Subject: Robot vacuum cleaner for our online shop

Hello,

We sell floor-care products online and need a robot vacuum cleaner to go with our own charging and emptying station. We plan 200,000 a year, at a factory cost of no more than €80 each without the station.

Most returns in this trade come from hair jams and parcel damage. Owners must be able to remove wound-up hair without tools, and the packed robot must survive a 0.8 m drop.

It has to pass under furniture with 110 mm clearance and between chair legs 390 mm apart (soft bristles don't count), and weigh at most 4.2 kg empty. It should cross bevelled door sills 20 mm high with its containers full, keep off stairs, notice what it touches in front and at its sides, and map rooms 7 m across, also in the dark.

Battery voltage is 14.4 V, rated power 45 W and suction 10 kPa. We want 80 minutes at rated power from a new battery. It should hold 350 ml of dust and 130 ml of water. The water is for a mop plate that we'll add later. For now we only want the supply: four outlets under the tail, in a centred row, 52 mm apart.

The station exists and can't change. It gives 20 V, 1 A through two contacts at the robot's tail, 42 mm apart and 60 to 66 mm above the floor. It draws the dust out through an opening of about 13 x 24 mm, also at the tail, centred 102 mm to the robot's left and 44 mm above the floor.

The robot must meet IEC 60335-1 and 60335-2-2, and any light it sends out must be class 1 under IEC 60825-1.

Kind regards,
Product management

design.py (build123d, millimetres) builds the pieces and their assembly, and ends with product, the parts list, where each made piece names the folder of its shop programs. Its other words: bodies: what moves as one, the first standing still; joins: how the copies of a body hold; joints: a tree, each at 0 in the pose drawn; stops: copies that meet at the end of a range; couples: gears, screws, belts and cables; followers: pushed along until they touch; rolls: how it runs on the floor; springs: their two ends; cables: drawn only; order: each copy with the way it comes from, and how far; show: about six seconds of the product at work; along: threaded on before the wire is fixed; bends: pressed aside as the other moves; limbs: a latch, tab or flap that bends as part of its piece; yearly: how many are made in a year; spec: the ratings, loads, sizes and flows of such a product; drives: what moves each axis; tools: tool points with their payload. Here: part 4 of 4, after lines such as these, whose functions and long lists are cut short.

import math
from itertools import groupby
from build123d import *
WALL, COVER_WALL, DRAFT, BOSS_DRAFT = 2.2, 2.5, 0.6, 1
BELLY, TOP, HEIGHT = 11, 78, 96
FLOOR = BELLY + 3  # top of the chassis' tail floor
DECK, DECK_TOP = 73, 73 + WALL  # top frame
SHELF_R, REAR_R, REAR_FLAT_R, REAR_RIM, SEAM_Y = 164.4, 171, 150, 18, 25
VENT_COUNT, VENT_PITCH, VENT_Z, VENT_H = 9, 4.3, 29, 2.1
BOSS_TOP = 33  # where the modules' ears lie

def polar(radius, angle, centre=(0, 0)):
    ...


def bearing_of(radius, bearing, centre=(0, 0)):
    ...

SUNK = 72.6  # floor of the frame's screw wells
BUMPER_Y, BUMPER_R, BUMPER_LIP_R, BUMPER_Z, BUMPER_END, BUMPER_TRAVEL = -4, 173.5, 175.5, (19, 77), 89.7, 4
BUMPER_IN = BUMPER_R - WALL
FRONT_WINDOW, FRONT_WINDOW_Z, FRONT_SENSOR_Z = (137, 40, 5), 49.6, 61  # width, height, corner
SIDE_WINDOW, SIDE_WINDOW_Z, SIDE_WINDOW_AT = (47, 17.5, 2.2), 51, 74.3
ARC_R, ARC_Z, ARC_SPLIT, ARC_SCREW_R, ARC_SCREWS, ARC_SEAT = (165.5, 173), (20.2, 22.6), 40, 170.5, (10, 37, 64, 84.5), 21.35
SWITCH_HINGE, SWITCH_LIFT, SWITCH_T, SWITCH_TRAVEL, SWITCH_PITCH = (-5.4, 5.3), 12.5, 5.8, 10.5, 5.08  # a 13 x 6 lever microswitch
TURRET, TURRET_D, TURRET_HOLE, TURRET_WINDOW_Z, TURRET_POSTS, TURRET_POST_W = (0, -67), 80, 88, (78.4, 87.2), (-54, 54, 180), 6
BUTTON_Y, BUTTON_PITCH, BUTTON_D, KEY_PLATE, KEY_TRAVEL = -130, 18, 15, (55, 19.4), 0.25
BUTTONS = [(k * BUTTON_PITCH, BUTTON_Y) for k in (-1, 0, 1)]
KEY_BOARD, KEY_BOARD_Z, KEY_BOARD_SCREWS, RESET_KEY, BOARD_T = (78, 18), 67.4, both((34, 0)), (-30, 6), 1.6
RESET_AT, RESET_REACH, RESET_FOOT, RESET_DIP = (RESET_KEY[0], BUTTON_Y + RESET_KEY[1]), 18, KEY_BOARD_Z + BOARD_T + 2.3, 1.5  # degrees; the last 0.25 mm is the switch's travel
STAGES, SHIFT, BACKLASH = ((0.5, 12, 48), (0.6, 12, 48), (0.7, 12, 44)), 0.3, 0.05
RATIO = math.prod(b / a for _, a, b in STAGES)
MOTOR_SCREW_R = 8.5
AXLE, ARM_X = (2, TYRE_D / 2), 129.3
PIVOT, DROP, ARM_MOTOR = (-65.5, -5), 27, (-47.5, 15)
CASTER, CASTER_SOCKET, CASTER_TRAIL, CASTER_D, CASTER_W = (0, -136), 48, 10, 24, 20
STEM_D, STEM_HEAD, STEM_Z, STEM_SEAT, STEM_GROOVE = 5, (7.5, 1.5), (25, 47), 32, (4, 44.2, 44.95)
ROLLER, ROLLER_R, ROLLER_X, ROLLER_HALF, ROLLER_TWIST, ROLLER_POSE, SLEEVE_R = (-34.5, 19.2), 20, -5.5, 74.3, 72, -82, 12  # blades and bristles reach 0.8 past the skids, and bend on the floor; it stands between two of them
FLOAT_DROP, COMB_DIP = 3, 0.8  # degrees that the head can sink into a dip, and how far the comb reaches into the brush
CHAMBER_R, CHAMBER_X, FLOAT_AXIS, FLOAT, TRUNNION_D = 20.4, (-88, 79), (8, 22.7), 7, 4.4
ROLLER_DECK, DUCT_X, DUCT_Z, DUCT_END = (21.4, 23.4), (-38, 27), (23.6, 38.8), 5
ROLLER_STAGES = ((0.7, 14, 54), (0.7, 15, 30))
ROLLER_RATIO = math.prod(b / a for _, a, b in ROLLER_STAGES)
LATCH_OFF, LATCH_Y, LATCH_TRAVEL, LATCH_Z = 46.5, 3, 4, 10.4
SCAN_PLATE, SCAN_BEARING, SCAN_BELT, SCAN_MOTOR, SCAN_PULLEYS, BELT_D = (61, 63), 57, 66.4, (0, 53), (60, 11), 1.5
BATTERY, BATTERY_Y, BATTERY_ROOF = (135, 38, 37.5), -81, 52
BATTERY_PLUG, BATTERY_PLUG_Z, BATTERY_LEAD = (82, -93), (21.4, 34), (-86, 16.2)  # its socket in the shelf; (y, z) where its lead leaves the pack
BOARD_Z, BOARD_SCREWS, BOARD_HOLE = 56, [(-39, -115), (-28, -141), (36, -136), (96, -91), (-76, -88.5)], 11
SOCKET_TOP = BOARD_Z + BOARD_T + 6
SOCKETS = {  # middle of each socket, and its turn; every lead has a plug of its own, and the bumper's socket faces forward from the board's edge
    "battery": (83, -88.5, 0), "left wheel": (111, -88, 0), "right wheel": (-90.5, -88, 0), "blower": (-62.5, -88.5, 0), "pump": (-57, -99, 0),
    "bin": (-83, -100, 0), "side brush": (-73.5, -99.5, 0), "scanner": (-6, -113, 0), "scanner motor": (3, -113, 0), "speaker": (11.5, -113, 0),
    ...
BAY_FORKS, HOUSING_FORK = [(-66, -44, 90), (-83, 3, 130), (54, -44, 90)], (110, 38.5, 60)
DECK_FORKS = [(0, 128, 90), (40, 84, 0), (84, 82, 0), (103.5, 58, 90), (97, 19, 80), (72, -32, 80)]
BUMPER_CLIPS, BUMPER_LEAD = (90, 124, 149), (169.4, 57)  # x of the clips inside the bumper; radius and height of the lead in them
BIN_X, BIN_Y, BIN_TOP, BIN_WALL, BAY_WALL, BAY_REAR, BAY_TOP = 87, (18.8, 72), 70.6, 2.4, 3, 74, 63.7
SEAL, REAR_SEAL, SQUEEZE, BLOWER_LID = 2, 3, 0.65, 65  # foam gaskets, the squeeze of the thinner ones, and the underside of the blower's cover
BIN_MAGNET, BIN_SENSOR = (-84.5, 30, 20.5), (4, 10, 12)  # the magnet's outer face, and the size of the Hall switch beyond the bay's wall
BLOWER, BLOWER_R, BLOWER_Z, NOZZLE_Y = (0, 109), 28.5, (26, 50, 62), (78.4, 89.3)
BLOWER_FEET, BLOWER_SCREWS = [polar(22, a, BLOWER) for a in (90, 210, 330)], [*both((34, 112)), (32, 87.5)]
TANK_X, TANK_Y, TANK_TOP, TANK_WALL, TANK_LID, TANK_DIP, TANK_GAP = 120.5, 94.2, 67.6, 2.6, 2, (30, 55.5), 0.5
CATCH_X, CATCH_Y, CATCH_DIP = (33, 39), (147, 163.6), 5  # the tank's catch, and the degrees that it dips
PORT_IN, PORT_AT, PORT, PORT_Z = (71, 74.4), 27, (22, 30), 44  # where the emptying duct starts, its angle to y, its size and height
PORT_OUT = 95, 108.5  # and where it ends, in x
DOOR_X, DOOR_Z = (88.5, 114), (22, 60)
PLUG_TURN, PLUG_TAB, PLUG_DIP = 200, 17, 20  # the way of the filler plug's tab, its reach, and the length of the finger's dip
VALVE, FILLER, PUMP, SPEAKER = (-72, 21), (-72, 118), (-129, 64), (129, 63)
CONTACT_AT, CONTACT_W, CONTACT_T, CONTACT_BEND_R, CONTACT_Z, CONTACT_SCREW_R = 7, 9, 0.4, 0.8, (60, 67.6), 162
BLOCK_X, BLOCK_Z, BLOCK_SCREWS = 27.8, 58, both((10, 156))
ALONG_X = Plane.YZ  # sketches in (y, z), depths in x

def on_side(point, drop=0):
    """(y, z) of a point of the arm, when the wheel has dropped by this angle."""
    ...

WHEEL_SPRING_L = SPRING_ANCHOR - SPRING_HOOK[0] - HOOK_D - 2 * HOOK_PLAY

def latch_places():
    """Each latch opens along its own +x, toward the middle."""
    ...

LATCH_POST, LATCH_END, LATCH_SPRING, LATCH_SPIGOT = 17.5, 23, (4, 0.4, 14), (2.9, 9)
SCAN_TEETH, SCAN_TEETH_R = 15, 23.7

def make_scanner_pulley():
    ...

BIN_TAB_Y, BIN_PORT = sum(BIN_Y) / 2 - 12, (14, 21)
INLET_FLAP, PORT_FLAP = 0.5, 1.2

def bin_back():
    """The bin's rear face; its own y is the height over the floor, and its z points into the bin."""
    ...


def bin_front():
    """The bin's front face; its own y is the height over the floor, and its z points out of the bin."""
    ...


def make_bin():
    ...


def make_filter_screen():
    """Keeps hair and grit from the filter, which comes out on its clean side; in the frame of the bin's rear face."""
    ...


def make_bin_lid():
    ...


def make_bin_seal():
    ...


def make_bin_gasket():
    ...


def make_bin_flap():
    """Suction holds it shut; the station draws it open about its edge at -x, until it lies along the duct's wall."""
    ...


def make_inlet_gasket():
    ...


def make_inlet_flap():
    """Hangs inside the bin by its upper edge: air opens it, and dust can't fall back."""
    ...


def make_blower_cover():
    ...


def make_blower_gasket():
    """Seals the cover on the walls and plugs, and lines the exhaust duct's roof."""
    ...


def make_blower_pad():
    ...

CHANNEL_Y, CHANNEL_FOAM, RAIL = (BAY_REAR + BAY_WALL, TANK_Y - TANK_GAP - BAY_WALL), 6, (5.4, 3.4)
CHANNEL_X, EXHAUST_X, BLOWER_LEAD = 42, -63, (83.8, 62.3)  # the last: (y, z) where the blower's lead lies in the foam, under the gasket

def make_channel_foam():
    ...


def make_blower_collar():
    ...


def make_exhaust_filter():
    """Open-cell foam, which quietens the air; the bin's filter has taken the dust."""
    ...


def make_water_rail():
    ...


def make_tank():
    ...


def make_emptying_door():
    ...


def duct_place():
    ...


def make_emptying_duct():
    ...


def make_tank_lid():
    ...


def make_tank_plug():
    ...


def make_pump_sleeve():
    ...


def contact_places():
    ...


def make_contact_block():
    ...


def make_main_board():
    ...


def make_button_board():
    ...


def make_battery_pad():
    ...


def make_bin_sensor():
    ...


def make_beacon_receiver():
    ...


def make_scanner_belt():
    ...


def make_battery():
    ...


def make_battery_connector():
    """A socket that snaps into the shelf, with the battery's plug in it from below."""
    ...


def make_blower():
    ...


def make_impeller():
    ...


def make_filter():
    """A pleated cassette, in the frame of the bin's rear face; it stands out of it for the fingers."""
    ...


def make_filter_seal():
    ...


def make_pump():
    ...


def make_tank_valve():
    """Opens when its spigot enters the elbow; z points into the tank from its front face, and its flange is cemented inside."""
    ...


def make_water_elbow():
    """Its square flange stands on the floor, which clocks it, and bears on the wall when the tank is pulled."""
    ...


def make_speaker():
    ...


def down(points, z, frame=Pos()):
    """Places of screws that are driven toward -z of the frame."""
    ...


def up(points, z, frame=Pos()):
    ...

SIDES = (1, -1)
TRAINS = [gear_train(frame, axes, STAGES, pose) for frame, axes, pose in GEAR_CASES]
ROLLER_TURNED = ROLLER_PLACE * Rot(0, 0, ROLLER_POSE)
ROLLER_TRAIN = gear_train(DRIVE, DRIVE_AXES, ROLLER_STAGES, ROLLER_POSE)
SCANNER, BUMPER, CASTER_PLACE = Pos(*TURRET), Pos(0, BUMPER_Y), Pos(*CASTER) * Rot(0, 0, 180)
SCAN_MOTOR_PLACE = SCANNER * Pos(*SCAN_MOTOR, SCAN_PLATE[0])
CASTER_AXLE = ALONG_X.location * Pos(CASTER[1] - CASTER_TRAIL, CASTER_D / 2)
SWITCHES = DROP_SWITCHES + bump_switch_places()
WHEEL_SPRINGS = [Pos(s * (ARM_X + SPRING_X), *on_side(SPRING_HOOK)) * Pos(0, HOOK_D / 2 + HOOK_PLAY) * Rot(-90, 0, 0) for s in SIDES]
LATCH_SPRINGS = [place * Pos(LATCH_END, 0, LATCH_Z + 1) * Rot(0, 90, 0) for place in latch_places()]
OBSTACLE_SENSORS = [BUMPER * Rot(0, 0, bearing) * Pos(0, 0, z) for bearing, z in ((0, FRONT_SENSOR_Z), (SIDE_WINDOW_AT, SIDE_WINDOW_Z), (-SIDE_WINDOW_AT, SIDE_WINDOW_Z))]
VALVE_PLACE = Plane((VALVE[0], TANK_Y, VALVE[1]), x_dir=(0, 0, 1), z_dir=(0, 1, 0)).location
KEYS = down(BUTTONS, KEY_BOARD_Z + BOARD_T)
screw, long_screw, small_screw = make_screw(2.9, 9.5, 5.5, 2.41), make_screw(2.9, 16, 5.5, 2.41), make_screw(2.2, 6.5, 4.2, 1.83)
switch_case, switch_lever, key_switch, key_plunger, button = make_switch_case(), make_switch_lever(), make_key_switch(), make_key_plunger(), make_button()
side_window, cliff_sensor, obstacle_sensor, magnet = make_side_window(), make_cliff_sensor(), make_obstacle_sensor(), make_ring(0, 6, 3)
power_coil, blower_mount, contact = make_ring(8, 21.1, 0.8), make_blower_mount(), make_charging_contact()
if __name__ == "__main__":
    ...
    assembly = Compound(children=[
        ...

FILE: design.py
        SCANNER * Pos(*SCAN_MOTOR) * make_scanner_pulley(),  # Scanner pulley-1
        SCANNER * Pos(0, 0, SCAN_BELT) * make_scanner_belt(),  # Scanner belt-1

        Pos() * make_bin(),  # Bin-1
        Pos() * make_bin_lid(),  # Bin lid-1
        Pos(0, 0, BIN_TOP - SQUEEZE) * make_bin_seal(),  # Bin seal-1
        Pos(*BIN_MAGNET) * Rot(0, 90, 0) * magnet,  # Bin magnet-1
        Pos(-BIN_X - 4.05 - BIN_SENSOR[0] / 2, BIN_MAGNET[1], FLOOR) * make_bin_sensor(),  # Bin sensor-1
        bin_back() * make_filter_screen(),  # Filter screen-1
        bin_back() * make_filter(),  # Filter-1
        bin_back() * make_filter_seal(),  # Filter seal-1
        bin_back() * Pos(0, 0, -REAR_SEAL) * make_bin_gasket(),  # Bin gasket-1
        bin_back() * Pos(0, 0, -PORT_FLAP) * make_bin_flap(),  # Bin flap-1
        bin_front() * make_inlet_gasket(),  # Inlet gasket-1
        bin_front() * Pos(0, 0, -BIN_WALL - INLET_FLAP) * make_inlet_flap(),  # Inlet flap-1
        Pos() * make_blower(),  # Blower-1
        Pos(*BLOWER) * make_impeller(),  # Impeller-1
        *[place * blower_mount for place in down(BLOWER_FEET, BLOWER_Z[0] - 4)],  # Blower mount
        Pos(*BLOWER, BLOWER_Z[2]) * make_blower_pad(),  # Blower pad-1
        ALONG_X.offset(-CHANNEL_X - CHANNEL_FOAM).location * make_blower_collar(),  # Blower collar-1
        ALONG_X.offset(CHANNEL_X).location * make_channel_foam(),  # Channel plug-1
        ALONG_X.offset(EXHAUST_X).location * make_exhaust_filter(),  # Exhaust filter-1
        Pos() * make_blower_cover(),  # Blower cover-1
        Pos(0, 0, BLOWER_LID - SEAL) * make_blower_gasket(),  # Blower gasket-1
        *[place * screw for place in down(BLOWER_SCREWS, BOSS_TOP + 2)],  # Blower screw

        Pos() * make_tank(),  # Tank-1
        Pos() * make_tank_lid(),  # Tank lid-1
        Pos(*FILLER, TANK_TOP + TANK_LID - 3) * Rot(0, 0, PLUG_TURN) * make_tank_plug(),  # Tank plug-1
        VALVE_PLACE * make_tank_valve(),  # Tank valve-1
        duct_place() * make_emptying_duct(),  # Emptying duct-1
        Pos() * make_emptying_door(),  # Emptying door-1
        VALVE_PLACE * make_water_elbow(),  # Water elbow-1
        Pos(*PUMP) * Rot(0, 0, 90) * make_pump(),  # Pump-1
        Pos(*PUMP) * make_pump_sleeve(),  # Pump sleeve-1
        Pos() * make_water_rail(),  # Water rail-1

        Pos(0, BATTERY_Y, BELLY + COVER_WALL) * make_battery(),  # Battery-1
        Pos(0, BATTERY_Y, BELLY + COVER_WALL + BATTERY[2]) * make_battery_pad(),  # Battery pad-1
        Pos(*BATTERY_PLUG) * make_battery_connector(),  # Battery connector-1
        Pos(0, 0, BOARD_Z) * make_main_board(),  # Main board-1
        *[place * screw for place in down(BOARD_SCREWS, BOARD_Z + BOARD_T)],  # Board screw
        Pos(0, BUTTON_Y, KEY_BOARD_Z) * make_button_board(),  # Button board-1
        *[place * small_screw for place in up(KEY_BOARD_SCREWS, KEY_BOARD_Z, Pos(0, BUTTON_Y))],  # Button board screw
        *[place * key_switch for place in KEYS],  # Key switch
        *[place * key_plunger for place in KEYS],  # Key plunger
        *[place * button for place in down(BUTTONS, TOP)],  # Button
        Pos(*SPEAKER, 25.2) * make_speaker(),  # Speaker-1
        Pos() * make_contact_block(),  # Contact block-1
        *[place * screw for place in down(BLOCK_SCREWS, SUNK)],  # Block screw
        *[place * contact for place in contact_places()],  # Charging contact
        *[place * Pos(0, CONTACT_SCREW_R, CONTACT_Z[1]) * small_screw for place in contact_places()],  # Contact screw
        Pos() * make_beacon_receiver(),  # Beacon receiver-1
    ])


# ---------------------------------------------------------------- product
WHITE, BLACK, GREY, BLUE, NATURAL = "#f2f3f6 plastic", "#1c1c1e plastic", "#9a9ba0 plastic", "#2f62b5 plastic", "#e9e4d4 plastic"
SMOKE, GLOSS, RUBBER, FOAM = "#26272a plastic", "#060607 plastic", "black rubber", "#3b3b3d foam"
POM = "acetal (POM)"
MADE = [
    ("PC-ABS", WHITE, ["Top cover", "Top frame", "Left side panel", "Right side panel", "Bumper", "Turret cap"]),
    ("ABS", WHITE, ["Button"]),
    ("PC", GLOSS, ["Front window", "Side window", "Scanner hood"]),
    ("PC-ABS", BLACK, ["Chassis", "Bottom cover", "Bay cover", "Wheel", "Roller core", "Guard", "Scanner base", "Scanner rotor", "Blower cover", "Water rail", "Contact block", "Middle arc", "Left arc", "Right arc"]),
    ("PA6-GF30", BLACK, ["Left wheel housing", "Right wheel housing", "Left arm", "Right arm", "Left arm cover", "Right arm cover",
                         "Side gear case", "Side gear lid", "Roller housing", "Roller gear case", "Roller gear cover"]),
    ("PC-ABS", SMOKE, ["Tank", "Tank lid", "Emptying duct"]),
    ("PC", "clear", ["Bin", "Bin lid", "Filter screen"]),
    (POM, NATURAL, ["Pinion", "Second gear", "Roller pinion", "Roller drive gear", "Scanner pulley"]),
    ("PA6", NATURAL, ["First gear", "Output gear", "Roller cluster gear"]),
    (POM, BLACK, ["Caster roller", "Roller cap", "End block", "Comb", "Latch"]),
    ("PA6", BLACK, ["Caster fork"]),
    ("TPU", BLACK, ["Brush hub"]),
    ("TPE", GREY, ["Tyre"]),
    ("TPE", BLUE, ["Roller sleeve", "Brush cap"]),
    ("TPE", RUBBER, ["Roller blade", "Blower mount", "Pump sleeve", "Tank plug"]),
    ("rubber EPDM", RUBBER, ["Bellows", "Guard lip", "Bin flap", "Inlet flap", "Emptying door"]),
    ("foam", FOAM, ["Bin seal", "Bin gasket", "Inlet gasket", "Blower gasket", "Blower pad", "Blower collar", "Channel plug", "Battery pad"]),
    ("foam", "#b9babc foam", ["Exhaust filter"]),  # reticulated polyurethane of 20 pores an inch, where the others have closed cells
    ("felt", "#77787c felt", ["Guard pad"]),
    ("felt", "#2b2b2d felt", ["Skid felt"]),
    ("mild steel S235", "zinc steel", ["Counterweight"]),
    ("spring steel", "blackened steel", ["Wheel spring", "Latch spring"]),
    ("stainless spring steel 301", "stainless steel", ["Bumper spring"]),
    ("phosphor bronze", "nickel", ["Charging contact"]),
    ("cold-heading steel C10C", "zinc steel", ["Caster stem"]),
    ("FR4", "green", ["Main board", "Button board"]),
]
STANDARD = {  # tapping screws form their own thread, which locks them; the motors' screws go in with thread locker
    "TAPPING 2.9x9.5": ["Cover screw", "Frame screw", "Turret screw", "Panel screw", "Housing screw", "Wheel screw", "Side case screw", "Brush screw", "Blower screw", "Board screw", "Block screw", "Bay screw"],
    "TAPPING 2.9x16": ["Roller case screw"],
    "TAPPING 2.2x6.5": ["Arc screw", "Spring screw", "Arm screw", "Side lid screw", "Comb screw", "Roller cover screw", "Scanner screw", "Hood screw", "Button board screw", "Contact screw"],
    "ISO7045 M2.5x5": ["Motor screw", "Roller motor screw"],
    "ISO7045 M2x4": ["Scanner motor screw"],
    "ISO7045 M4x10": ["Weight screw"],
    "ISO2338 2.5x12": ["Gear pin", "Cluster pin"], "ISO2338 3x30": ["Caster pin"], "DIN6799 4": ["Caster clip"], "MAGNET 6x3": ["Magnet", "Bin magnet"],
    "BEARING 688": ["Drive bearing outer", "Drive bearing inner"], "BEARING 6805": ["Scanner bearing outer", "Scanner bearing inner"],
}
STEEL, BRONZE = ("steel", "zinc steel"), ("sintered bronze", "bronze")
UNITS = {  # as sold: the pieces of each, with material, finish and grams
    "brushed DC motor 370, 12 V, 5500 rpm, 2 A stall, knurled shaft, with Hall encoder": {
        "Wheel motor": (*STEEL, 51), "Wheel motor shaft": (*STEEL, 1.1), "Encoder board": ("FR4", "green plastic", 1.5), "Encoder magnet": ("ferrite", BLACK, 1)},
    "brushed DC motor 500, 12 V, 9000 rpm, 0.8 A stall, knurled shaft": {"Side motor": (*STEEL, 45), "Side motor shaft": (*STEEL, 0.35)},
    "small brushed DC motor 385, 12 V, 9500 rpm, knurled shaft": {"Roller motor": (*STEEL, 75.2), "Roller motor shaft": (*STEEL, 0.48)},
    "small brushed DC motor 300, 6 V, 5000 rpm, knurled shaft": {"Scanner motor": (*STEEL, 21.6), "Scanner motor shaft": (*STEEL, 0.25)},
    "brushless blower motor with driver and speed signal, 14.4 V, 28 W, 10 kPa": {"Blower": ("PBT-GF30", BLACK, 170), "Impeller": ("PBT-GF30", GREY, 10)},
    "lever microswitch 13 x 6, 3 A, with lead": {"Microswitch": ("PA6", BLACK, 0.6), "Switch lever": ("stainless steel", "stainless steel", 0.1)},
    "tactile switch 6 x 6 x 7.3, square head, 50 mA": {"Key switch": ("PA6", BLACK, 0.25), "Key plunger": ("PA6", BLACK, 0.05)},
    "sintered bronze bush 8 x 12 x 8": {"Spindle bush": (*BRONZE, 3.3)},
    "sintered bronze bush 3 x 6 x 4": {"Idle bush": (*BRONZE, 0.56)},
    "knurled pin 4 x 50": {"Pivot pin": (*STEEL, 4.9)},
    "knurled pin 4 x 16": {"Stop pin": (*STEEL, 1.6)},
    "knurled pin 3 x 12": {"Idle pin": (*STEEL, 0.65)},
    "washer head tapping screw 2.2 x 6.5": {"Latch screw": (*STEEL, 0.5)},
    "round drive belt 1.5 mm, endless, 216 long": {"Scanner belt": ("rubber", RUBBER, 0.5)},
    "wireless power coil 21 mm, enamelled wire on a ferrite ring, 1.5 W": {"Power coil": ("ferrite", "copper", 1.5)},
    "coil driver module 5 V, 1.5 W, with infrared data receiver": {"Link board": ("FR4", "green plastic", 2)},
    "triangulating laser range module, class 1, 8 m, 5 V, 1 W, with rectifier and infrared data sender": {"Range module": ("PC", BLACK, 30)},
    "slotted photo interrupter, 3.3 V": {"Angle sensor": ("PC", BLACK, 0.3)},
    "infrared cliff sensor, 3.3 V, with lead": {"Cliff sensor": ("PC", SMOKE, 4)},
    "infrared obstacle sensor, 3.3 V, with lead": {"Obstacle sensor": ("FR4", BLACK, 1.5)},
    "Hall switch, 3.3 V, with lead": {"Bin sensor": ("PC", BLACK, 0.8)},
    "infrared receiver 38 kHz, 3.3 V, with lead": {"Beacon receiver": ("PC", GLOSS, 1)},
    "nylon bristle tuft, 52 long": {"Tuft": ("nylon bristle", "#2b2b2d plastic", 0.4)},
    "nylon bristle strip with dovetail back, 150 long": {"Bristle strip": ("nylon bristle", GREY, 2.5)},
    "pleated filter cassette E11, 72 x 38 x 10, with foam band": {"Filter": ("paper", "#f0f0ea paper", 15), "Filter seal": ("foam", FOAM, 0.2)},
    "diaphragm water pump, 5 V, 0.2 A": {"Pump": ("PP", GREY, 26)},
    "self-closing tank valve, flanged, 6 mm spigot": {"Tank valve": ("ABS", NATURAL, 1)},
    "flanged hose elbow, 6 mm socket with seal": {"Water elbow": ("ABS", NATURAL, 1)},
    "voice speaker 28 mm, 8 ohm, 1 W, with lead": {"Speaker": (*STEEL, 6)},
    "panel socket with its plug, 4 poles, latching, 8 A": {"Battery connector": ("PA6", NATURAL, 1.5)},
    "lithium-ion pack 4S2P 18650, 14.4 V, 5200 mAh, with protection and thermistor": {"Battery": ("PVC", "#2c7ac0 plastic", 385)},
}
PIECES = {name: {"folder": name.lower().replace(" ", "_"), "material": material, "finish": finish} for material, finish, names in MADE for name in names}
PIECES |= {name: {"bought": size} for size, names in STANDARD.items() for name in names}
PIECES |= {name: dict(zip(("bought", "material", "finish", "grams"), (unit, *data))) for unit, parts in UNITS.items() for name, data in parts.items()}
for name in ("Cover screw", "Arc screw", "Frame screw"):
    PIECES[name]["finish"] = "blackened steel"
for name in ("Bumper spring", "Tuft", "Bristle strip"):
    PIECES[name]["flexible"] = True
for name in ("Chassis", "Left wheel housing", "Right wheel housing", "Front window", "Side window"):
    PIECES[name]["set"] = True
for name, radius, d, pitch in (("Wheel motor", MOTOR_SCREW_R, 2.5, 0.45), ("Side motor", MOTOR_SCREW_R, 2.5, 0.45), ("Roller motor", 8, 2.5, 0.45), ("Scanner motor", MOTOR_SCREW_R, 2, 0.4)):
    PIECES[name]["threads"] = [{"male": False, "d": d, "pitch": pitch, "from": [s * radius, 0, 0], "to": [s * radius, 0, -4]} for s in SIDES]
PIECES["Latch screw"]["threads"] = [{"male": True, "d": 2.2, "pitch": -0.8, "from": [0, 0, 0], "to": [0, 0, -6.5]}]

X, Y, Z = (1, 0, 0), (0, 1, 0), (0, 0, 1)
LEFT, RIGHT, FRONT, REAR, ABOVE, BELOW = X, (-1, 0, 0), (0, -1, 0), Y, Z, (0, 0, -1)
HANDS = (("left", 1), ("right", 2))


def one(*names):
    return [f"{name}-1" for name in names]


def some(name, count, batch=1):
    """The copies of a piece, or those of one batch where several modules have so many each."""
    return [f"{name}-{(batch - 1) * count + k + 1}" for k in range(count)]


def join(how, host, *copies):
    return [[copy, host, how] for copy in copies]


def spot(place, *point):
    return [round(v, 3) for v in (place * Pos(*(point or (0, 0, 0)))).position]


def way_of(place, *direction):
    return [round(v, 5) for v in (place * Pos(*direction)).position - place.position]


def hinge(name, on, at, axis, **more):
    return {"name": name, "type": "hinge", "on": on, "moves": name, "at": at, "axis": axis, **more}


def slide(name, on, at, axis, travel, **more):
    return {"name": name, "type": "slide", "on": on, "moves": name, "at": at, "axis": axis, "range": [0, travel], **more}


def put(copies, way=ABOVE, travel=100, **more):
    return {"put": [copies] if isinstance(copies, str) else copies, "from": way, "travel": travel, **more}


def module(name, base, *steps, way=ABOVE, travel=100, **more):
    """Is built aside on its base, and then put in."""
    steps = [s for step in steps for s in (step if isinstance(step, list) else [step])]
    return [{"group": name, "steps": [{"put": [base] if isinstance(base, str) else base}, *steps]}, put(f"@{name}", way, travel, **more)]


bodies, joins, joints, stops, couples, followers, springs = {"frame": one("Chassis")}, [], [], [], [], [], []

# the three gear cases: left wheel, right wheel, side brush
GEARED = (("left", "left wheel", "left arm", "Left arm-1", "Wheel motor shaft-1", X), ("right", "right wheel", "right arm", "Right arm-1", "Wheel motor shaft-2", X), ("side", "side brush", "frame", "Side gear case-1", "Side motor shaft-1", Z))
for k, ((prefix, output, carrier, case, shaft, axis), train) in enumerate(zip(GEARED, TRAINS), 1):
    names = [f"{prefix} rotor", f"{prefix} first gear", f"{prefix} second gear", output]
    gears = [f"{gear}-{k}" for gear in ("Pinion", "First gear", "Second gear", "Output gear")]
    bodies |= {name: [gear] for name, gear in zip(names, gears)}
    bodies[names[0]].append(shaft)
    joins += join("press", case, f"Spindle bush-{k}", *some("Gear pin", 2, k)) + join("press", shaft, gears[0])
    joins += join("press", ("Left arm cover-1", "Right arm cover-1", "Side gear lid-1")[k - 1], *some("Gear pin", 2, k))
    if carrier != "frame":
        joints.append(hinge(carrier, "frame", [SIDES[k - 1] * ARM_X, *on_side(PIVOT)], X, range=[-DROP, 0], lifted=True))
    joints += [hinge(name, carrier, spot(place), axis) for name, place in zip(names[::-1], train[::-1])]
    couples += [{"follows": names[n], "drive": names[n + 1], "ratio": -STAGES[n][2] / STAGES[n][1], "between": gears[n:n + 2]} for n in (2, 1, 0)]

# wheel modules
for (hand, k), spring in zip(HANDS, WHEEL_SPRINGS):
    arm, cover, housing = one(*(f"{hand.capitalize()} {piece}" for piece in ("arm", "arm cover", "wheel housing")))
    bodies[f"{hand} arm"] = [arm, cover, *[f"{piece}-{k}" for piece in ("Stop pin", "Spindle bush", "Wheel motor", "Encoder board")], *some("Gear pin", 2, k), *some("Arm screw", 3, k), *some("Motor screw", 2, k)]
    bodies[f"{hand} wheel"] += [f"Wheel-{k}", f"Tyre-{k}", f"Wheel screw-{k}"]  # the spindle's flats take the torque, here and at the side brush
    bodies[f"{hand} rotor"].append(f"Encoder magnet-{k}")
    joins += join("press", housing, f"Pivot pin-{k}") + [[housing, f"Microswitch-{k}", "stake"]] + join("press", cover, f"Stop pin-{k}") + join("overmould", f"Wheel-{k}", f"Tyre-{k}")
    stops += [{"joint": f"{hand} arm", "at": at, "between": [f"Stop pin-{k}", housing]} for at in (0, -DROP)]
    springs.append({"copy": f"Wheel spring-{k}", "from": [f"{hand} arm", spot(spring)], "to": ["frame", spot(spring, 0, 0, WHEEL_SPRING_L)]})

# drop and bump switches
for k, (place, name, striker) in enumerate(zip(SWITCHES, ("left drop", "right drop", "left bump", "right bump"), (*some("Stop pin", 2), "Bumper-1", "Bumper-1")), 1):
    bodies[f"{name} switch"] = [f"Switch lever-{k}"]
    joints.append(hinge(f"{name} switch", "frame", spot(place, *SWITCH_HINGE, SWITCH_T / 2), way_of(place, 0, 0, -1), range=[0, SWITCH_TRAVEL]))
    followers.append({"joint": f"{name} switch", "between": [f"Switch lever-{k}", striker], "toward": -1})

# side brush and caster
bodies["side brush"] += [*one("Brush hub", "Brush screw", "Brush cap"), *some("Tuft", 3)]
bodies |= {"caster": one("Caster fork", "Caster stem", "Caster clip", "Caster pin"), "caster roller": one("Caster roller")}
joins += [["Brush hub-1", tuft, "overmould"] for tuft in some("Tuft", 3)] + join("press", "Brush hub-1", "Brush cap-1")
joins += join("press", "Caster fork-1", "Caster stem-1") + join("snap", "Caster fork-1", "Caster pin-1") + join("snap", "Caster stem-1", "Caster clip-1")
joints += [hinge("caster", "frame", [*CASTER, STEM_SEAT], Z), hinge("caster roller", "caster", spot(CASTER_AXLE), X)]

# roller module
bodies["roller float"] = [
    *one("Roller housing", "Comb", "Roller gear case", "Roller gear cover", "Roller motor", "Cluster pin", "Drive bearing outer", "Idle bush", "End block", "Guard", "Guard lip"),
    *[copy for screw in ("Comb", "Roller case", "Roller cover", "Roller motor", "Latch") for copy in some(f"{screw} screw", 2)], *some("Guard pad", 3), *some("Skid felt", 2)]
bodies["roller"] = [*one("Roller core", "Roller sleeve", "Roller cap", "Idle pin", "Roller drive gear", "Drive bearing inner"), *some("Roller blade", 2), *some("Bristle strip", 2)]
bodies |= {"roller cluster": one("Roller cluster gear"), "roller rotor": one("Roller pinion", "Roller motor shaft")}
joins += join("press", "Roller gear case-1", "Cluster pin-1") + join("glue", "Roller gear case-1", "Drive bearing outer-1") + join("press", "Roller gear cover-1", "Cluster pin-1")
joins += join("press", "Drive bearing inner-1", "Roller drive gear-1") + join("press", "Roller motor shaft-1", "Roller pinion-1")
joins += join("press", "Roller cap-1", "Idle pin-1") + join("press", "Roller core-1", "Roller cap-1") + join("press", "End block-1", "Idle bush-1") + join("overmould", "Roller core-1", "Roller sleeve-1")
VANES = some("Roller blade", 2) + some("Bristle strip", 2)
joins += join("snap", "Roller sleeve-1", *VANES)  # their feet are rolled into the dovetail grooves
joins += join("glue", "Guard-1", "Guard lip-1", *some("Guard pad", 3), *some("Skid felt", 2))
joins += join("snap", "Roller housing-1", "Guard-1")  # two rigid hooks hold its front and the two sprung latches its rear
joints.append(hinge("roller float", "frame", [0, *FLOAT_AXIS], RIGHT, range=[-FLOAT_DROP, FLOAT], holds_by="load", lifted=True))  # as drawn, it rides on the floor; it sinks over a dip, or when the robot is lifted
joints += [hinge(name, "roller float", spot(place), X) for name, place in zip(("roller", "roller cluster", "roller rotor"), ROLLER_TRAIN[::-1])]
stops += [{"joint": "roller float", "at": at, "between": one("Roller housing", other)} for at, other in ((-FLOAT_DROP, "Chassis"), (FLOAT, "Bay cover"))]
couples += [{"follows": "roller cluster", "drive": "roller", "ratio": -ROLLER_STAGES[1][2] / ROLLER_STAGES[1][1], "between": one("Roller cluster gear", "Roller drive gear")},
            {"follows": "roller rotor", "drive": "roller cluster", "ratio": -ROLLER_STAGES[0][2] / ROLLER_STAGES[0][1], "between": one("Roller pinion", "Roller cluster gear")}]
for k, (name, place, spring) in enumerate(zip(("right latch", "left latch"), latch_places(), LATCH_SPRINGS), 1):
    bodies[name] = [f"Latch-{k}"]
    joints.append(slide(name, "roller float", spot(place, 0, 0, LATCH_Z), way_of(place, *X), LATCH_TRAVEL))
    stops += [{"joint": name, "at": at, "between": [f"Latch-{k}", "Guard-1"]} for at in (0, LATCH_TRAVEL)]
    springs.append({"copy": f"Latch spring-{k}", "from": [name, spot(spring)], "to": ["roller float", spot(spring, 0, 0, LATCH_SPRING[2])]})

# scanner and blower
bodies["scanner"] = [*one("Scanner rotor", "Scanner bearing inner", "Range module", "Angle sensor", "Scanner hood"), "Power coil-2", *some("Hood screw", 3)]
bodies |= {"scanner rotor": one("Scanner motor shaft", "Scanner pulley"), "impeller": one("Impeller")}
joins += join("glue", "Scanner base-1", "Scanner bearing outer-1", "Power coil-1", "Link board-1") + join("press", "Scanner motor shaft-1", "Scanner pulley-1")
joins += join("glue", "Scanner rotor-1", "Scanner bearing inner-1", "Angle sensor-1", "Power coil-2", "Range module-1")
joins += join("press", "Chassis-1", *some("Blower mount", 3)) + join("glue", "Blower-1", "Blower pad-1", "Blower collar-1")
joins += join("glue", "Chassis-1", "Channel plug-1", "Exhaust filter-1") + join("glue", "Blower cover-1", "Blower gasket-1")
joints += [hinge("scanner", "frame", [*TURRET, SCAN_BEARING], Z), hinge("scanner rotor", "frame", spot(SCAN_MOTOR_PLACE), Z), hinge("impeller", "frame", [*BLOWER, BLOWER_Z[1]], Z)]
couples.append({"follows": "scanner rotor", "drive": "scanner", "between": one("Scanner pulley", "Scanner rotor"), "belt": "Scanner belt-1"})

# bumper and buttons
WINDOWS = ["Front window-1", *some("Side window", 2)]
bodies["bumper"] = [*one("Bumper", "Middle arc", "Left arc", "Right arc"), *WINDOWS, *some("Arc screw", 8), *some("Obstacle sensor", 3)]
joins += join("weld", "Bumper-1", *WINDOWS) + [[pane, sensor, "stake"] for sensor, pane in zip(some("Obstacle sensor", 3), WINDOWS)]
joints.append(slide("bumper", "frame", [0, BUMPER_Y - BUMPER_R, ARC_Z[0]], Y, BUMPER_TRAVEL))  # it also sways and yaws in its two V-guides
stops += [{"joint": "bumper", "at": at, "between": one(piece, "Chassis")} for at, piece in ((0, "Middle arc"), (BUMPER_TRAVEL, "Bumper"))]
for k, (name, place) in enumerate(zip(("home button", "start button", "spot button"), KEYS), 1):
    bodies[name] = [f"Button-{k}", f"Key plunger-{k}"]
    joins += join("press", f"Key plunger-{k}", f"Button-{k}") + join("solder", "Button board-1", f"Key switch-{k}")
    joints.append(slide(name, "frame", spot(place), BELOW, KEY_TRAVEL))
    stops.append({"joint": name, "at": KEY_TRAVEL, "between": [f"Key plunger-{k}", f"Key switch-{k}"]})

# what the user takes out, and what sits in the frame
bodies |= {"top cover": ["Top cover-1", *some("Magnet", 4, 2)], "bin": one("Bin", "Bin lid", "Bin seal", "Bin magnet", "Filter screen", "Filter", "Filter seal", "Bin gasket", "Bin flap", "Inlet gasket", "Inlet flap")}
joints.append(slide("top cover", "frame", [0, 0, TOP], Z, 110, loose=True))  # four pairs of magnets hold it down
joints.append(slide("bin", "frame", [0, sum(BIN_Y) / 2, FLOOR], Z, 70, loose=True, after={"top cover": 110}))
bodies["tank"] = one("Tank", "Tank lid", "Tank plug", "Tank valve", "Emptying duct", "Emptying door")

# a pull on the tank cams its catch down by the barb's ramp, so no finger has to press it
joints.append(slide("tank", "frame", [0, TANK_Y, TANK_TOP], Y, 100, comes_out=True, after={"tank catch": CATCH_DIP}, holds_by=one("Tank lid", "Top frame")))
joins += join("glue", "Top frame-1", *some("Magnet", 4)) + join("glue", "Top cover-1", *some("Magnet", 4, 2))
joins += join("snap", "Bin-1", "Bin lid-1") + join("glue", "Bin lid-1", "Bin seal-1") + join("glue", "Bin-1", "Bin gasket-1", "Inlet gasket-1") + join("press", "Bin-1", "Filter seal-1")
joins += join("weld", "Bin-1", "Filter screen-1") + join("glue", "Bin-1", "Bin magnet-1") + join("glue", "Chassis-1", "Bin sensor-1")
joins += join("glue", "Bin-1", "Bin flap-1", "Inlet flap-1") + join("glue", "Tank-1", "Emptying door-1")  # each along the edge that it bends about
joins += join("weld", "Tank-1", "Tank lid-1", "Emptying duct-1") + join("glue", "Tank-1", "Tank valve-1") + join("press", "Tank lid-1", "Tank plug-1") + join("weld", "Chassis-1", "Water rail-1")
joins += join("press", "Chassis-1", "Pump sleeve-1") + join("press", "Pump sleeve-1", "Pump-1") + [["Chassis-1", switch, "stake"] for switch in some("Microswitch", 2, 2)]
joins += join("press", "Chassis-1", *some("Cliff sensor", 4))  # only until the bottom cover's pegs trap them
joins += join("snap", "Chassis-1", "Battery connector-1") + join("glue", "Chassis-1", "Speaker-1", "Water elbow-1")
joins += join("glue", "Chassis-1", "Bellows-1")  # its front end is glued in the floating roller housing too
joins += join("glue", "Contact block-1", "Beacon receiver-1") + join("glue", "Battery-1", "Battery pad-1")

# the tank's catch, the reset key, and the three rubber flaps that air opens
DOOR_ROOT, FLAP_ROOT, INLET_ROOT = PORT_OUT[1] + 0.5, PORT_IN[0] - BIN_PORT[0] / 2 + 0.8, DUCT_Z[1] + 0.7
LIMBS = [
    {"name": "tank catch", "of": "Tank lid-1", "box": [[CATCH_X[0] - 0.5, CATCH_Y[0] + 0.5, TANK_TOP - 1], [CATCH_X[1] + 0.5, CATCH_Y[1] + 0.5, DECK]],
     "at": [CATCH_X[0], CATCH_Y[0], TANK_TOP + TANK_LID / 2], "axis": RIGHT, "range": [0, CATCH_DIP]},
    {"name": "reset key", "of": "Top frame-1", "box": [[RESET_AT[0] - RESET_REACH + 0.5, RESET_AT[1] - 2.2, RESET_FOOT - 1], [RESET_AT[0] + 2.2, RESET_AT[1] + 2.2, TOP]],
     "at": [RESET_AT[0] - RESET_REACH, RESET_AT[1], DECK + WALL / 2], "axis": Y, "range": [0, RESET_DIP]},
    {"name": "inlet flap", "of": "Inlet flap-1", "box": [[DUCT_X[0] - 3, DUCT_Z[0] - 3, -1], [DUCT_X[1] + 3, INLET_ROOT - 0.2, 2]],
     "at": spot(bin_front(), 0, INLET_ROOT, -BIN_WALL - INLET_FLAP), "axis": X, "range": [0, 70]},
    {"name": "bin flap", "of": "Bin flap-1", "box": [[FLAP_ROOT + 0.2, PORT_Z - 15, -1], [PORT_IN[0] + 12, PORT_Z + 15, 2]],
     "at": spot(bin_back(), FLAP_ROOT, PORT_Z, -PORT_FLAP), "axis": way_of(bin_back(), 0, 1, 0), "range": [0, 70]},
    {"name": "emptying door", "of": "Emptying door-1", "box": [[80, 120, DOOR_Z[0] - 1], [DOOR_ROOT - 0.2, 150, DOOR_Z[1] + 1]],
     "at": [DOOR_ROOT, round(math.sqrt(REAR_R**2 - DOOR_ROOT**2), 1), PORT_Z], "axis": BELOW, "range": [0, 60]},
]


def gear_steps(k, way):
    return [put(f"Spindle bush-{k}", way), put(some("Gear pin", 2, k), way), *[put(f"{gear} gear-{k}", way) for gear in ("Output", "First", "Second")]]


def wheel_module(hand, k):
    out, back, own = (LEFT, RIGHT)[k - 1], (RIGHT, LEFT)[k - 1], lambda piece: f"{hand.capitalize()} {piece}-1"
    arm = module(f"{hand} arm", own("arm"), put([f"{part}-{k}" for part in ("Wheel motor", "Wheel motor shaft", "Encoder board", "Encoder magnet")], back),
                 put(some("Motor screw", 2, k), out), put(f"Pinion-{k}", out), gear_steps(k, out), put(own("arm cover"), out), put(some("Arm screw", 3, k), out),
                 module(f"{hand} wheel", f"Wheel-{k}", put(f"Tyre-{k}", back), way=back), put(f"Wheel screw-{k}", back), way=BELOW)
    return module(f"{hand} wheel module", own("wheel housing"), arm, put(f"Pivot pin-{k}", out), put(f"Stop pin-{k}", out), put(f"Wheel spring-{k}"), put([f"Microswitch-{k}", f"Switch lever-{k}"], out))


def roller_module():
    vanes = zip(VANES, (90, 270, 0, 180))
    roller = module("roller", "Roller core-1", put("Roller sleeve-1", LEFT, 170), [put(copy, way_of(ROLLER_TURNED, *polar(1, turn + ROLLER_TWIST / 2), 0), 30) for copy, turn in vanes],
                    put("Roller cap-1", RIGHT), put("Idle pin-1", RIGHT), module("end block", "End block-1", put("Idle bush-1", LEFT), way=RIGHT), way=BELOW, path=[[-5.6, 0, 0], [0, 0, -60]])
    drive = module("roller drive", "Roller gear case-1", put(one("Drive bearing outer", "Drive bearing inner"), LEFT), put(one("Roller motor", "Roller motor shaft"), RIGHT), put(some("Roller motor screw", 2), LEFT),
                   [put(copy, LEFT) for copy in one("Roller pinion", "Roller drive gear", "Cluster pin", "Roller cluster gear", "Roller gear cover")], put(some("Roller cover screw", 2), LEFT), way=LEFT)
    housing = module("roller housing", "Roller housing-1", put("Comb-1", BELOW), put(some("Comb screw", 2), BELOW), drive, put(some("Roller case screw", 2), LEFT), roller,
                     aside={"Latch-1": [LATCH_TRAVEL, 0, 0], "Latch-2": [-LATCH_TRAVEL, 0, 0]})
    return module("roller module", "Guard-1", put("Guard lip-1", BELOW), put(some("Guard pad", 3) + some("Skid felt", 2), BELOW),
                  *[module(f"latch {k}", f"Latch-{k}", put(f"Latch spring-{k}", way)) for k, way in ((1, LEFT), (2, RIGHT))], put(some("Latch screw", 2)), housing, put("Bellows-1", REAR))


# tyres, sleeve and brush hub are moulded over what they hold, and the belt is stretched over its pulleys
ORDER = [
    {"put": one("Chassis")}, put("Water rail-1"), put("Battery connector-1"), put("Bin sensor-1"), put("Counterweight-1"), put(some("Weight screw", 2), BELOW),
    *module("caster", "Caster fork-1", put("Caster stem-1", BELOW), module("caster roller", "Caster roller-1", put("Caster pin-1", LEFT), way=BELOW), way=BELOW), put("Caster clip-1", LEFT, 12),
    put(some("Cliff sensor", 4), BELOW), *[put([f"Microswitch-{k}", f"Switch lever-{k}"]) for k in (3, 4)], put("Bumper spring-1"), put(some("Spring screw", 2)),
    *roller_module(),
    put("Bay cover-1"), put(some("Bay screw", 2)), *wheel_module(*HANDS[0]), *wheel_module(*HANDS[1]), put(some("Housing screw", 6)),
    *module("side drive", "Side gear case-1", gear_steps(3, ABOVE),
            module("side motor", "Side gear lid-1", put(one("Side motor", "Side motor shaft")), put(some("Motor screw", 2, 3), BELOW), put("Pinion-3", BELOW)), put(some("Side lid screw", 3))),
    put(some("Side case screw", 2)), put(some("Blower mount", 3)),
    *module("blower", one("Blower", "Impeller"), put("Blower collar-1", RIGHT), put("Blower pad-1")), put(one("Channel plug", "Exhaust filter", "Water elbow")),
    *module("blower cover", "Blower cover-1", put("Blower gasket-1", BELOW)), put(some("Blower screw", 3)),
    put(one("Pump sleeve", "Speaker")), put("Pump-1"), put("Left side panel-1"), put("Right side panel-1"), put(some("Panel screw", 4)), put("Main board-1"), put(some("Board screw", len(BOARD_SCREWS))),
    *module("scanner", "Scanner base-1", put("Power coil-1"), put("Link board-1", BELOW), put(one("Scanner bearing outer", "Scanner bearing inner")), put(one("Scanner motor", "Scanner motor shaft"), BELOW), put(some("Scanner motor screw", 2)), put("Scanner pulley-1"),
            module("scanner head", "Scanner rotor-1", put("Power coil-2", BELOW), put("Angle sensor-1"), put("Range module-1"), put("Scanner hood-1"), put(some("Hood screw", 3))), {"put": one("Scanner belt"), "in_place": "wound"}),
    put(some("Scanner screw", 4)),
    *module("top frame", "Top frame-1", put(some("Magnet", 4)), put("Turret cap-1", BELOW), put(some("Turret screw", 4)),
            module("buttons", "Button board-1", [put([f"Key switch-{k}", f"Key plunger-{k}"]) for k in (1, 2, 3)], put(some("Button", 3)), way=BELOW), put(some("Button board screw", 2), BELOW),
            module("contacts", "Contact block-1", put("Beacon receiver-1"), put(some("Charging contact", 2)), put(some("Contact screw", 2)), way=BELOW), put(some("Block screw", 2))),
    put(some("Frame screw", 4)), put(some("Frame screw", 4, 2), BELOW),
    *module("bumper", "Bumper-1", [put(copy, way_of(place, *REAR), 30) for copies in (WINDOWS, some("Obstacle sensor", 3)) for copy, place in zip(copies, OBSTACLE_SENSORS)], way=FRONT, travel=200),
    put(one("Middle arc", "Left arc", "Right arc"), BELOW), put(some("Arc screw", 8), BELOW),
    *module("battery", "Battery-1", put("Battery pad-1"), way=BELOW), put("Bottom cover-1", BELOW), put(some("Cover screw", 6), BELOW),
    *module("side brush", some("Tuft", 3), put("Brush hub-1"), way=BELOW), put("Brush screw-1", BELOW), put("Brush cap-1", BELOW),
    *module("tank", "Tank-1", put("Tank valve-1", path=[[0, 12, 0], [0, 0, 70]]), put("Emptying duct-1"), put("Emptying door-1", REAR), put("Tank lid-1"), put("Tank plug-1"), way=REAR, travel=120),
    *module("bin", "Bin-1", put("Inlet flap-1", path=[[0, 5, 0], [0, 0, 70]]), put("Inlet gasket-1", FRONT), put("Bin flap-1", REAR), put("Bin gasket-1", REAR),
            put("Bin magnet-1"), put("Filter screen-1", path=[[0, -6, 0], [0, 0, 70]]), put(one("Filter", "Filter seal"), REAR), module("bin lid", "Bin lid-1", put("Bin seal-1", BELOW))),
    *module("top cover", "Top cover-1", put(some("Magnet", 4, 2), BELOW)),
]

POWER, MOTOR, SIGNAL = ("#b3261e rubber", "#1a1a1a rubber"), ("#d9771c rubber", "#6b4423 rubber"), ("#2a3f7a rubber", "#e8e8e8 rubber")
HOSE = "#e4e6e2 silicone hose"


def plug(socket, along=0):
    x, y, turn = SOCKETS[socket]
    return (*polar(along, turn, (x, y)), SOCKET_TOP)


def cable(diameter, finish, first, *points, leaves=ABOVE, meets=BELOW, body="frame", on=None):
    """A wire or hose from its first point to the last, which may lie on another body."""
    return {"d": diameter, "finish": finish, "through": [[body, first, leaves], *[[body, at] for at in points[:-1]], [on or body, points[-1], meets]]}


def cores(line, pitch):
    """Two lines that run side by side along this one, and part at its ends."""
    line, side, pairs = [Vector(at) for at in line], Vector(1, 0.2, 0), []
    for before, at, after in zip(line[:1] + line, line, line[1:] + line[-1:]):
        way = ((at - before).normalized() if at != before else Vector()) + ((after - at).normalized() if after != at else Vector())
        side = way.cross(side.cross(way)).normalized()
        apart = pitch * (2 if at in (before, after) else 1)
        pairs.append([[round(v, 2) for v in at + side * (s * apart / 2)] for s in SIDES])
    return zip(*pairs)


def lead(diameter, colours, *line, **ends):
    """A lead of two cores."""
    return [cable(diameter, colour, *core, **ends) for colour, core in zip(colours, cores(line, diameter))]


def plugged_cores(socket, pins, line, pitch):
    """Two cores along the line, each from its own pin of the socket."""
    heads = [plug(socket, along) for along in pins]
    pair = [core[1:] for core in cores([plug(socket, sum(pins) / 2), *line], pitch)]
    pair.sort(key=lambda core: math.dist(core[0], heads[0]) - math.dist(core[0], heads[1]))
    return [(head, *core) for head, core in zip(heads, pair)]


def plugged_lead(diameter, colours, socket, pins, *line, **ends):
    return [cable(diameter, colour, *core, **ends) for colour, core in zip(colours, plugged_cores(socket, pins, line, diameter))]


def contact_lead(diameter, *line):
    """Its cores part in the contact block, one to each charging contact."""
    ends = (3, 156.5, 62), (9, 161, 61.5), (15.5, 158, 62.5), (19.3, 157, 67.2)
    left_first = sorted(cores(line, diameter), key=lambda core: -core[-1][0])
    return [cable(diameter, colour, *core, *[(s * x, y, z) for x, y, z in ends], meets=(s * 0.5, 0.3, 1)) for s, colour, core in zip(SIDES, POWER, left_first)]


def switch_lead(place, tails, socket, pins, *line):
    """Its cores part at the switch, one to the common terminal and one to the terminal that closes; the tails lie in the switch's plane."""
    tails = [[(place * Pos(x, y, SWITCH_T / 2)).position for x, y in tail] for tail in tails]
    nearest_first = sorted(plugged_cores(socket, pins, line, 0.8), key=lambda core: (Vector(core[-1]) - tails[0][0]).length)
    rounded = lambda at: [round(v, 2) for v in at]
    return [cable(0.8, colour, *core, *map(rounded, tail), meets=rounded((tail[-1] - tail[-2]).normalized())) for colour, core, tail in zip(SIGNAL, nearest_first, tails)]


def on_scanner(*points):
    return [spot(SCANNER, *at) for at in points]


def sided(side, *points):
    return [(side * x, y, z) for x, y, z in points]


def held(places, z, side=1):
    """The way through forks, in their order."""
    return sided(side, *[(*polar(along, way, (x, y)), z) for x, y, way in places for along in (-3, 3)])


def along_bumper(side):
    """From a side sensor through the bumper's clips to the front sensor, whose lead takes its cores on."""
    radius, z = BUMPER_LEAD
    clips = [(radius, math.degrees(math.asin(x / radius)), z) for x in BUMPER_CLIPS[::-1]]
    line = [(BUMPER_IN - 5.5, SIDE_WINDOW_AT, SIDE_WINDOW_Z), (163.5, 73, 51.5), (165, 69.5, 54), (168.4, 65, z), clips[0], (radius, 54, z), clips[1], (radius, 40, z), clips[2],
            (168.6, 24, z), (168.6, 15, 58), (167.6, 7, 60.5), (167, 3.5, FRONT_SENSOR_Z)]
    return [spot(BUMPER, *bearing_of(r, side * bearing), height) for r, bearing, height in line]


def tail_line(along, z):
    """From the socket in a service loop of 160 mm, which lets the top frame lift 120, and on through the frame's forks."""
    lift, (tail, behind, corner, beside, bay, first) = z - DECK + 1.5, [held([place], z) for place in DECK_FORKS]
    loop = [(26, -111, 68), (33, -109.5, 69.5), (46, -108, 69.6), (62, -105.5, 69), (80, -106, 68.5), (94, -101, 68.5), (98, -91, 68.5), (94, -80, 69.5), (82, -67, 70), (71, -57, 70), (69.5, -45, 71)]
    return [plug("tail", along), *[(x + along - 1, y, height + lift) for x, y, height in loop], *first, (78, -14, z), (90, 4, z), *bay, (99, 32, z), (103.5, 44, z), *beside,
            (99, 74, z), *corner[::-1], *behind[::-1], (22, 90, z), (6, 107, z), *tail, (0, 141, z - 1), (0, 146, z - 5.5)]


# Rails: 14.4 V from the battery through its protection, a 6.3 A fuse and the main switch, 3.5 A in work and 6 A in a jam; 5 V, 2 A from a buck converter; 3.3 V, 0.8 A from a regulator;
#   20 V, 1 A from the dock through the two contacts: the charger feeds the battery alone, ahead of the main switch, and the buck converter runs from the dock.
# Wheel motors: a DRV8870 bridge each, limited to 0.7 A to spare the gears; their Hall encoders and the drop switches go to the controller by the same plug ("left wheel", "right wheel").
# Roller motor (3.8 A peak, two contacts a pole) and side motor (1.1 A) on 14.4 V: a 5.7 A low-side switch, a diode, a shunt and a resettable fuse each ("roller", "side brush").
# Pump and scanner motor on 5 V: a low-side switch and a diode each ("pump", "scanner motor").
# Blower: 14.4 V, 2.3 A at most, to its own driver, with speed demand and speed signal ("blower").
# Range module and angle sensor: the link board takes a switched 5 V and feeds the fixed coil with alternating current, which the turning coil takes up across 0.6 mm of air;
#   data come back by light through the hub to the link board, and on to the navigation module ("scanner").
#   The fixed coil's two ends are soldered to the link board's tongue
# Cliff sensors, bump switches and bin sensor (a plug each), obstacle sensors ("bumper"), beacon receiver ("tail") and keys with reset ("keys"): 3.3 V inputs of the controller.
# Speaker: a 5 V class D amplifier ("speaker"). No joint has a brake. A dropped wheel or a cliff signal makes the controller open all switches and bridges.
# The start key closes the main switch; held down, it makes the controller open it, and so does the controller's watchdog.
TO_WHEEL = (82, -49, 66), (87, -45.5, 67.5), (92.5, -45.5, 65), (97, -45.5, 59)
TO_DROP_SWITCH = (133, -82, 56), (146, -75.5, 50), (151, -66.5, 47.5), (151, -55.5, 42.5), (150.5, -41, 30)
DROP_TAILS = [(-8, -2.8), (-SWITCH_PITCH - 0.2, -3.2)], [(-8.5, -4.2), (-5, -5.4), (-1.6, -5.5), (0, -3.9)]
TO_SIDE_CLIFF = (128, -89, 58), (139, -83, 52.5), (149.5, -73, 48), (153, -62, 47), (153.5, -49, 44), (155.5, -40, 37), (156, -37, 27)
TO_CLIFF = (34, -157, 60), (39.5, -157, 48), (44.5, -155, 35), (46.2, -154.1, 27)
TO_BUMP_SWITCH = (48, -154, 62), (54, -152.5, 54), (61, -145, 42), (66, -139, 32.5), (71, -137.5, 28.5)
BUMP_TAILS = [[(x, -6.2), (x, -3.9)] for x in (-SWITCH_PITCH, 0)]
CABLES = [
    *lead(1.6, POWER, (BATTERY[0] / 2, *BATTERY_LEAD), (72.5, -86.3, 16), (77.5, -89.3, 16), (81, -92.2, 18), (*BATTERY_PLUG, BATTERY_PLUG_Z[0]), leaves=LEFT, meets=ABOVE),  # battery
    *plugged_lead(1.6, POWER, "battery", (-2.5, 2.5), (84, -86.8, 68), (86.5, -81.5, 67), (87.5, -80, 60), (86.5, -83, 52), (83, -91, 43), (*BATTERY_PLUG, BATTERY_PLUG_Z[1])),  # its socket
    *lead(1.1, MOTOR, plug("left wheel", -5), (105.5, -86.5, 68), (101, -79, 68), (93, -68, 65), (84, -58, 64), *TO_WHEEL, meets=(0.3, 0, -1), on="left arm"),  # wheels, with a loop for their drop
    *lead(1.1, MOTOR, plug("right wheel", 5), (-86, -86.5, 68), (-89, -78, 68.5), (-88, -67, 65), (-81.5, -57, 64), *sided(-1, *TO_WHEEL), meets=(-0.3, 0, -1), on="right arm"),
    *switch_lead(SWITCHES[0], DROP_TAILS, "left wheel", (6, -2), (118.5, -87.5, 67.5), (125, -85, 64.5), *TO_DROP_SWITCH),  # drop switches
    *switch_lead(SWITCHES[1], DROP_TAILS, "right wheel", (-6, 2), (-98, -87.5, 67.5), (-106, -85.5, 66.5), (-120, -83, 61), *sided(-1, *TO_DROP_SWITCH)),
    *plugged_lead(1.2, POWER, "roller", (-1, 1), (37.5, -112.5, 66.8), (44, -110, 66.5), (52.5, -98, 66), (54, -78, 64), *held(BAY_FORKS[2:], 61), (51.5, -34, 61),  # roller
          (44, -28.5, 61), (38.5, -23.5, 58.5), (39, -19.5, 53.5), meets=(0.3, 0.3, -1), on="roller float"),
    *plugged_lead(1, POWER, "side brush", (-1, 1), (-74, -101.5, 67.5), (-75.5, -108, 68.5), (-77, -113.5, 66), (-77.3, -115, 61.2)),  # side brush
    *plugged_lead(0.8, POWER, "scanner motor", (-0.75, 0.75), (4, -112, 66.5), (8, -109, 65.5), (14, -105.5, 59), (23, -97, 57), (28, -80, 57), (28, -57, 57), (26, -37, 57), (20, -21, 57),  # scanner motor
          (15.3, -14.6, 54.5), (14.6, -14, 49.5), (12.5, -14, 46.2), (8.1, -14, 46.4), meets=RIGHT),
    *plugged_lead(0.8, POWER, "scanner", (1.5, 0), (-5.5, -112, 66.5), (-4, -108.5, 65.5), (-1.5, -106, 59.5), (0, -100, 58), meets=(0, 1, -0.3)),  # link board
    *plugged_lead(0.8, SIGNAL, "keys", (-2, -4), (49, -127, 67), (58, -127.5, 66), (74, -125, 64), (88, -119, 64), (92, -112.5, 64.5), (86, -110, 65), (68, -112.5, 66.5),  # keys, with a service loop of 120 mm
          (52, -116, 68.5), (40, -117, 70.5), (31, -117.3, 71), (27, -119.3, 70.8), (26.5, -122, 70.6), meets=FRONT),
    *lead(0.8, SIGNAL, plug("left cliff"), (21.5, -152, 66), (27, -155.5, 65.5), *TO_CLIFF),  # cliff sensors
    *lead(0.8, SIGNAL, plug("right cliff"), (-28, -152, 66), (-31, -155.5, 65), *sided(-1, *TO_CLIFF)),
    *lead(0.8, SIGNAL, plug("left side cliff"), (113, -96, 66.2), (119, -93.5, 65), *TO_SIDE_CLIFF),
    *lead(0.8, SIGNAL, plug("right side cliff"), (-95, -99, 66.5), (-102, -93, 66), (-115, -89.5, 62), *sided(-1, *TO_SIDE_CLIFF)),
    *switch_lead(SWITCHES[2], BUMP_TAILS, "left bump", (-0.75, 0.75), (31.5, -151, 66.2), (39, -152, 65.5), *TO_BUMP_SWITCH),  # bump switches
    *switch_lead(SWITCHES[3], BUMP_TAILS, "right bump", (-0.75, 0.75), (-42.8, -149.5, 66.2), (-45.5, -152.5, 65.5), *sided(-1, *TO_BUMP_SWITCH)),
    # the bumper's one lead is 120 mm long, and is plugged in from the front before the bumper slides home
    *lead(0.8, SIGNAL, (SOCKETS["bumper"][0], -154.8, 60), (-8, -159.5, 60.5), (2, -160.5, 63), (25, -161, 64), (43, -160.5, 63.5), (48.5, -160.5, 60), (43, -161.5, 56.5),
          (22, -163, 56), (7, -164.5, 57.5), (1, -167, 60), (0, -169.8, FRONT_SENSOR_Z), leaves=FRONT, meets=FRONT, on="bumper"),
    *[core for s in SIDES for core in lead(0.8, SIGNAL, *along_bumper(s), leaves=(-s, 0, 0), meets=(-s, 0, 0), body="bumper")],
    *plugged_lead(1.3, MOTOR, "blower", (-3.75, -1.25), (-63, -86.5, 68), (-64.5, -79, 68), (-66, -62, 63), *held(BAY_FORKS[:1], 61), (-71, -20, 61), *held(BAY_FORKS[1:2], 61),  # blower
          (-93, 12, 65), (-97, 23, 68.5), (-103.5, 31, 69.6), *held([HOUSING_FORK], 69.6, -1), (-112.5, 47, 69), (-106, 56, 66), (-99, 66, 63), (-94.3, 75.5, 62.2),
          (-90.5, 81, 62.2), *[(x, *BLOWER_LEAD) for x in (-82, -68, -48, -40)], (-32, 87, 61), (-25, 95.5, 58), (-18.5, 101.4, 56), meets=(1, 0.4, -0.2)),
    *plugged_lead(1, POWER, "pump", (-1, 1), (-56.5, -97.5, 67.5), (-54.5, -91, 68), (-56, -79, 64.5), (-63.5, -60, 59.5), *held(BAY_FORKS[:1], 59), (-71, -20, 59), *held(BAY_FORKS[1:2], 59),  # pump
          (-93, 12, 63), (-97, 23, 66.7), (-103.5, 31, 68), *held([HOUSING_FORK], 68, -1), (-116, 46, 67.5), (-125, 51, 64), (-134, 55.5, 60), (-136.5, 61.5, 56), (-135.5, 64, 50)),
    *plugged_lead(0.8, SIGNAL, "bin", (-1.5, 0), (-82, -98.5, 67), (-76, -93.5, 67), (-71.5, -84, 63), (-69, -70, 58.5), *held(BAY_FORKS[:1], 57.4), (-71, -20, 57.4),  # bin sensor
          *held(BAY_FORKS[1:2], 57.4), (-93, 12, 54), (-96, 21, 45), (-94, 28.5, 34), (-93, BIN_MAGNET[1], FLOOR + BIN_SENSOR[2])),
    *lead(0.9, SIGNAL, plug("speaker"), (12.5, -112, 67), (16, -108.5, 65), (23, -106.5, 58), (36, -106, 56), (46, -99, 56), (51, -88, 56.5), (53, -70, 58),  # speaker
          *held(BAY_FORKS[2:], 59), (57.5, -34, 62), (68, -22, 68), (83, -2, 69), (93.5, 12, 66.5), (96.5, 22, 66), (101.5, 31, 68), *held([HOUSING_FORK], 68), (117, 53, 64),
          (124.5, 68, 52), (129, 79, 38.5), (129.5, 81.5, 31.5), (129.5, 81, 25.5), (129, 75.5, 21), (129, 69.5, 21.3), meets=FRONT),
    *contact_lead(1.1, *tail_line(2, 71.6), (0, 149, 63.5)),  # charging contacts
    *lead(0.8, SIGNAL, *tail_line(-2, 70.2), (0, 152, 62), (0, 163.5, 65), meets=REAR),  # beacon receiver
    cable(4, HOSE, (-72, 86.6, 30), (-73.5, 86.8, 39), (-81, 87.5, 49), (-92, 87.5, 57), (-100, 82.5, 60.8), (-103.8, 75.5, 61.4), (-107.5, 71, 61.8), (-113.5, 69.5, 63.5),  # suction hose
          (-121, 69.5, 64.5), (-127.5, 69.2, 61), (-129, 69, 55)),
    cable(4, HOSE, (-129, 59, 55), (-127.5, 59.3, 61), (-121, 60.5, 64.5), (-111, 63, 63.5), (-103.5, 68.5, 61.6), (-99, 75.5, 61.4), (-95.5, 80.5, 60), (-90.5, 82.5, 54),  # feed hose
          (-86, 81.5, 43), (-84.2, 80.2, 31), (-84, 80, 23.4)),
    *lead(0.6, POWER, *on_scanner((0, 6, 58.4), (0, 5, 61), (0, 0.8, 64.5), (0, 0, 69.4)), meets=ABOVE, body="scanner"),  # range module
    *lead(0.6, SIGNAL, *on_scanner((SCAN_TEETH_R, 0, 70.4), (SCAN_TEETH_R, 0.5, 74), (22, 2, 76.5), (19, 3, 77)), meets=RIGHT, body="scanner"),  # angle sensor
]


def run(travel, seconds, **more):
    return {"move": {"roll": travel, "side brush": 2.4 * travel, "roller": 6 * travel, "scanner": 720 + 3.6 * travel, "impeller": 12 * travel, **more}, "seconds": seconds, "steady": True}

product = {
    "name": "Robot vacuum cleaner",
    "yearly": 200000,
    "pieces": PIECES,
    "bodies": bodies,
    "joins": joins,
    "joints": joints,
    "stops": stops,
    "couples": couples,
    "followers": followers,
    "springs": springs,
    "limbs": LIMBS,
    "bends": [one("Bumper spring", "Front window"), one("Bellows", "Roller housing"), *[[vane, "Comb-1"] for vane in VANES],
              *[[tuft, other] for tuft in some("Tuft", 3) for other in ("Guard-1", "Skid felt-1", "Tyre-2", *VANES)]],
    "rolls": {"along": FRONT, "wheels": [["left wheel", "Tyre-1"], ["right wheel", "Tyre-2"], ["caster roller", "Caster roller-1"]]},
    "drives": [  # speeds from the motors' rpm under load
        *[{"joint": f"{hand} wheel", "by": [f"Wheel motor-{k}", f"Wheel motor shaft-{k}"], "rated": 0.22, "peak": 0.58, "speed": round(6 * 4700 / RATIO)} for hand, k in HANDS],
        {"joint": "roller", "by": one("Roller motor", "Roller motor shaft"), "rated": 0.05, "peak": 0.3, "speed": round(6 * 8500 / ROLLER_RATIO)},
        {"joint": "side brush", "by": one("Side motor", "Side motor shaft"), "rated": 0.05, "peak": 0.3, "speed": round(6 * 8200 / RATIO)},
        {"joint": "scanner", "by": one("Scanner motor", "Scanner motor shaft"), "rated": 0.003, "peak": 0.015, "speed": 1800},
        {"joint": "impeller", "by": one("Blower", "Impeller"), "rated": 0.0045, "peak": 0.015, "speed": 6 * 47000},  # 22 W; 123 m/s at the rim give 10 kPa
    ],
    # 400 ml of dust and 150 ml of water
    "tools": [{"on": "Bin-1", "at": [0, sum(BIN_Y) / 2, 40], "payload_kg": 0.2}, {"on": "Tank-1", "at": [*FILLER, 40], "payload_kg": 0.15}],
    "cables": CABLES,
    "order": ORDER,
    "show": [
        {"move": {"start button": KEY_TRAVEL}, "seconds": 0.3},
        {"move": {"start button": 0, "scanner": 720}, "seconds": 0.7},
        run(40, 0.4, caster=180),
        run(300, 1.6),
        run(350, 0.5, **{"roller float": FLOAT}),
        run(400, 0.5, **{"roller float": 0, "bumper": BUMPER_TRAVEL}),
        {"move": {"roll": 250, "bumper": 0, "caster": 360, "side brush": 1440, "roller": 3600, "scanner": 3240, "impeller": 7200}, "seconds": 2, "steady": True},
    ],
    "spec": {"size": [2 * BUMPER_LIP_R, 353, HEIGHT], "grams": 3700, "volts": 14.4, "watts": 45,
             "flows": [{"of": "air", "bar": 0.1, "in": [ROLLER_X, -10, sum(DUCT_Z) / 2], "out": [-135, 98, VENT_Z + 4 * VENT_PITCH], "open": {"inlet flap": 70}, "bore": 6}]},
}
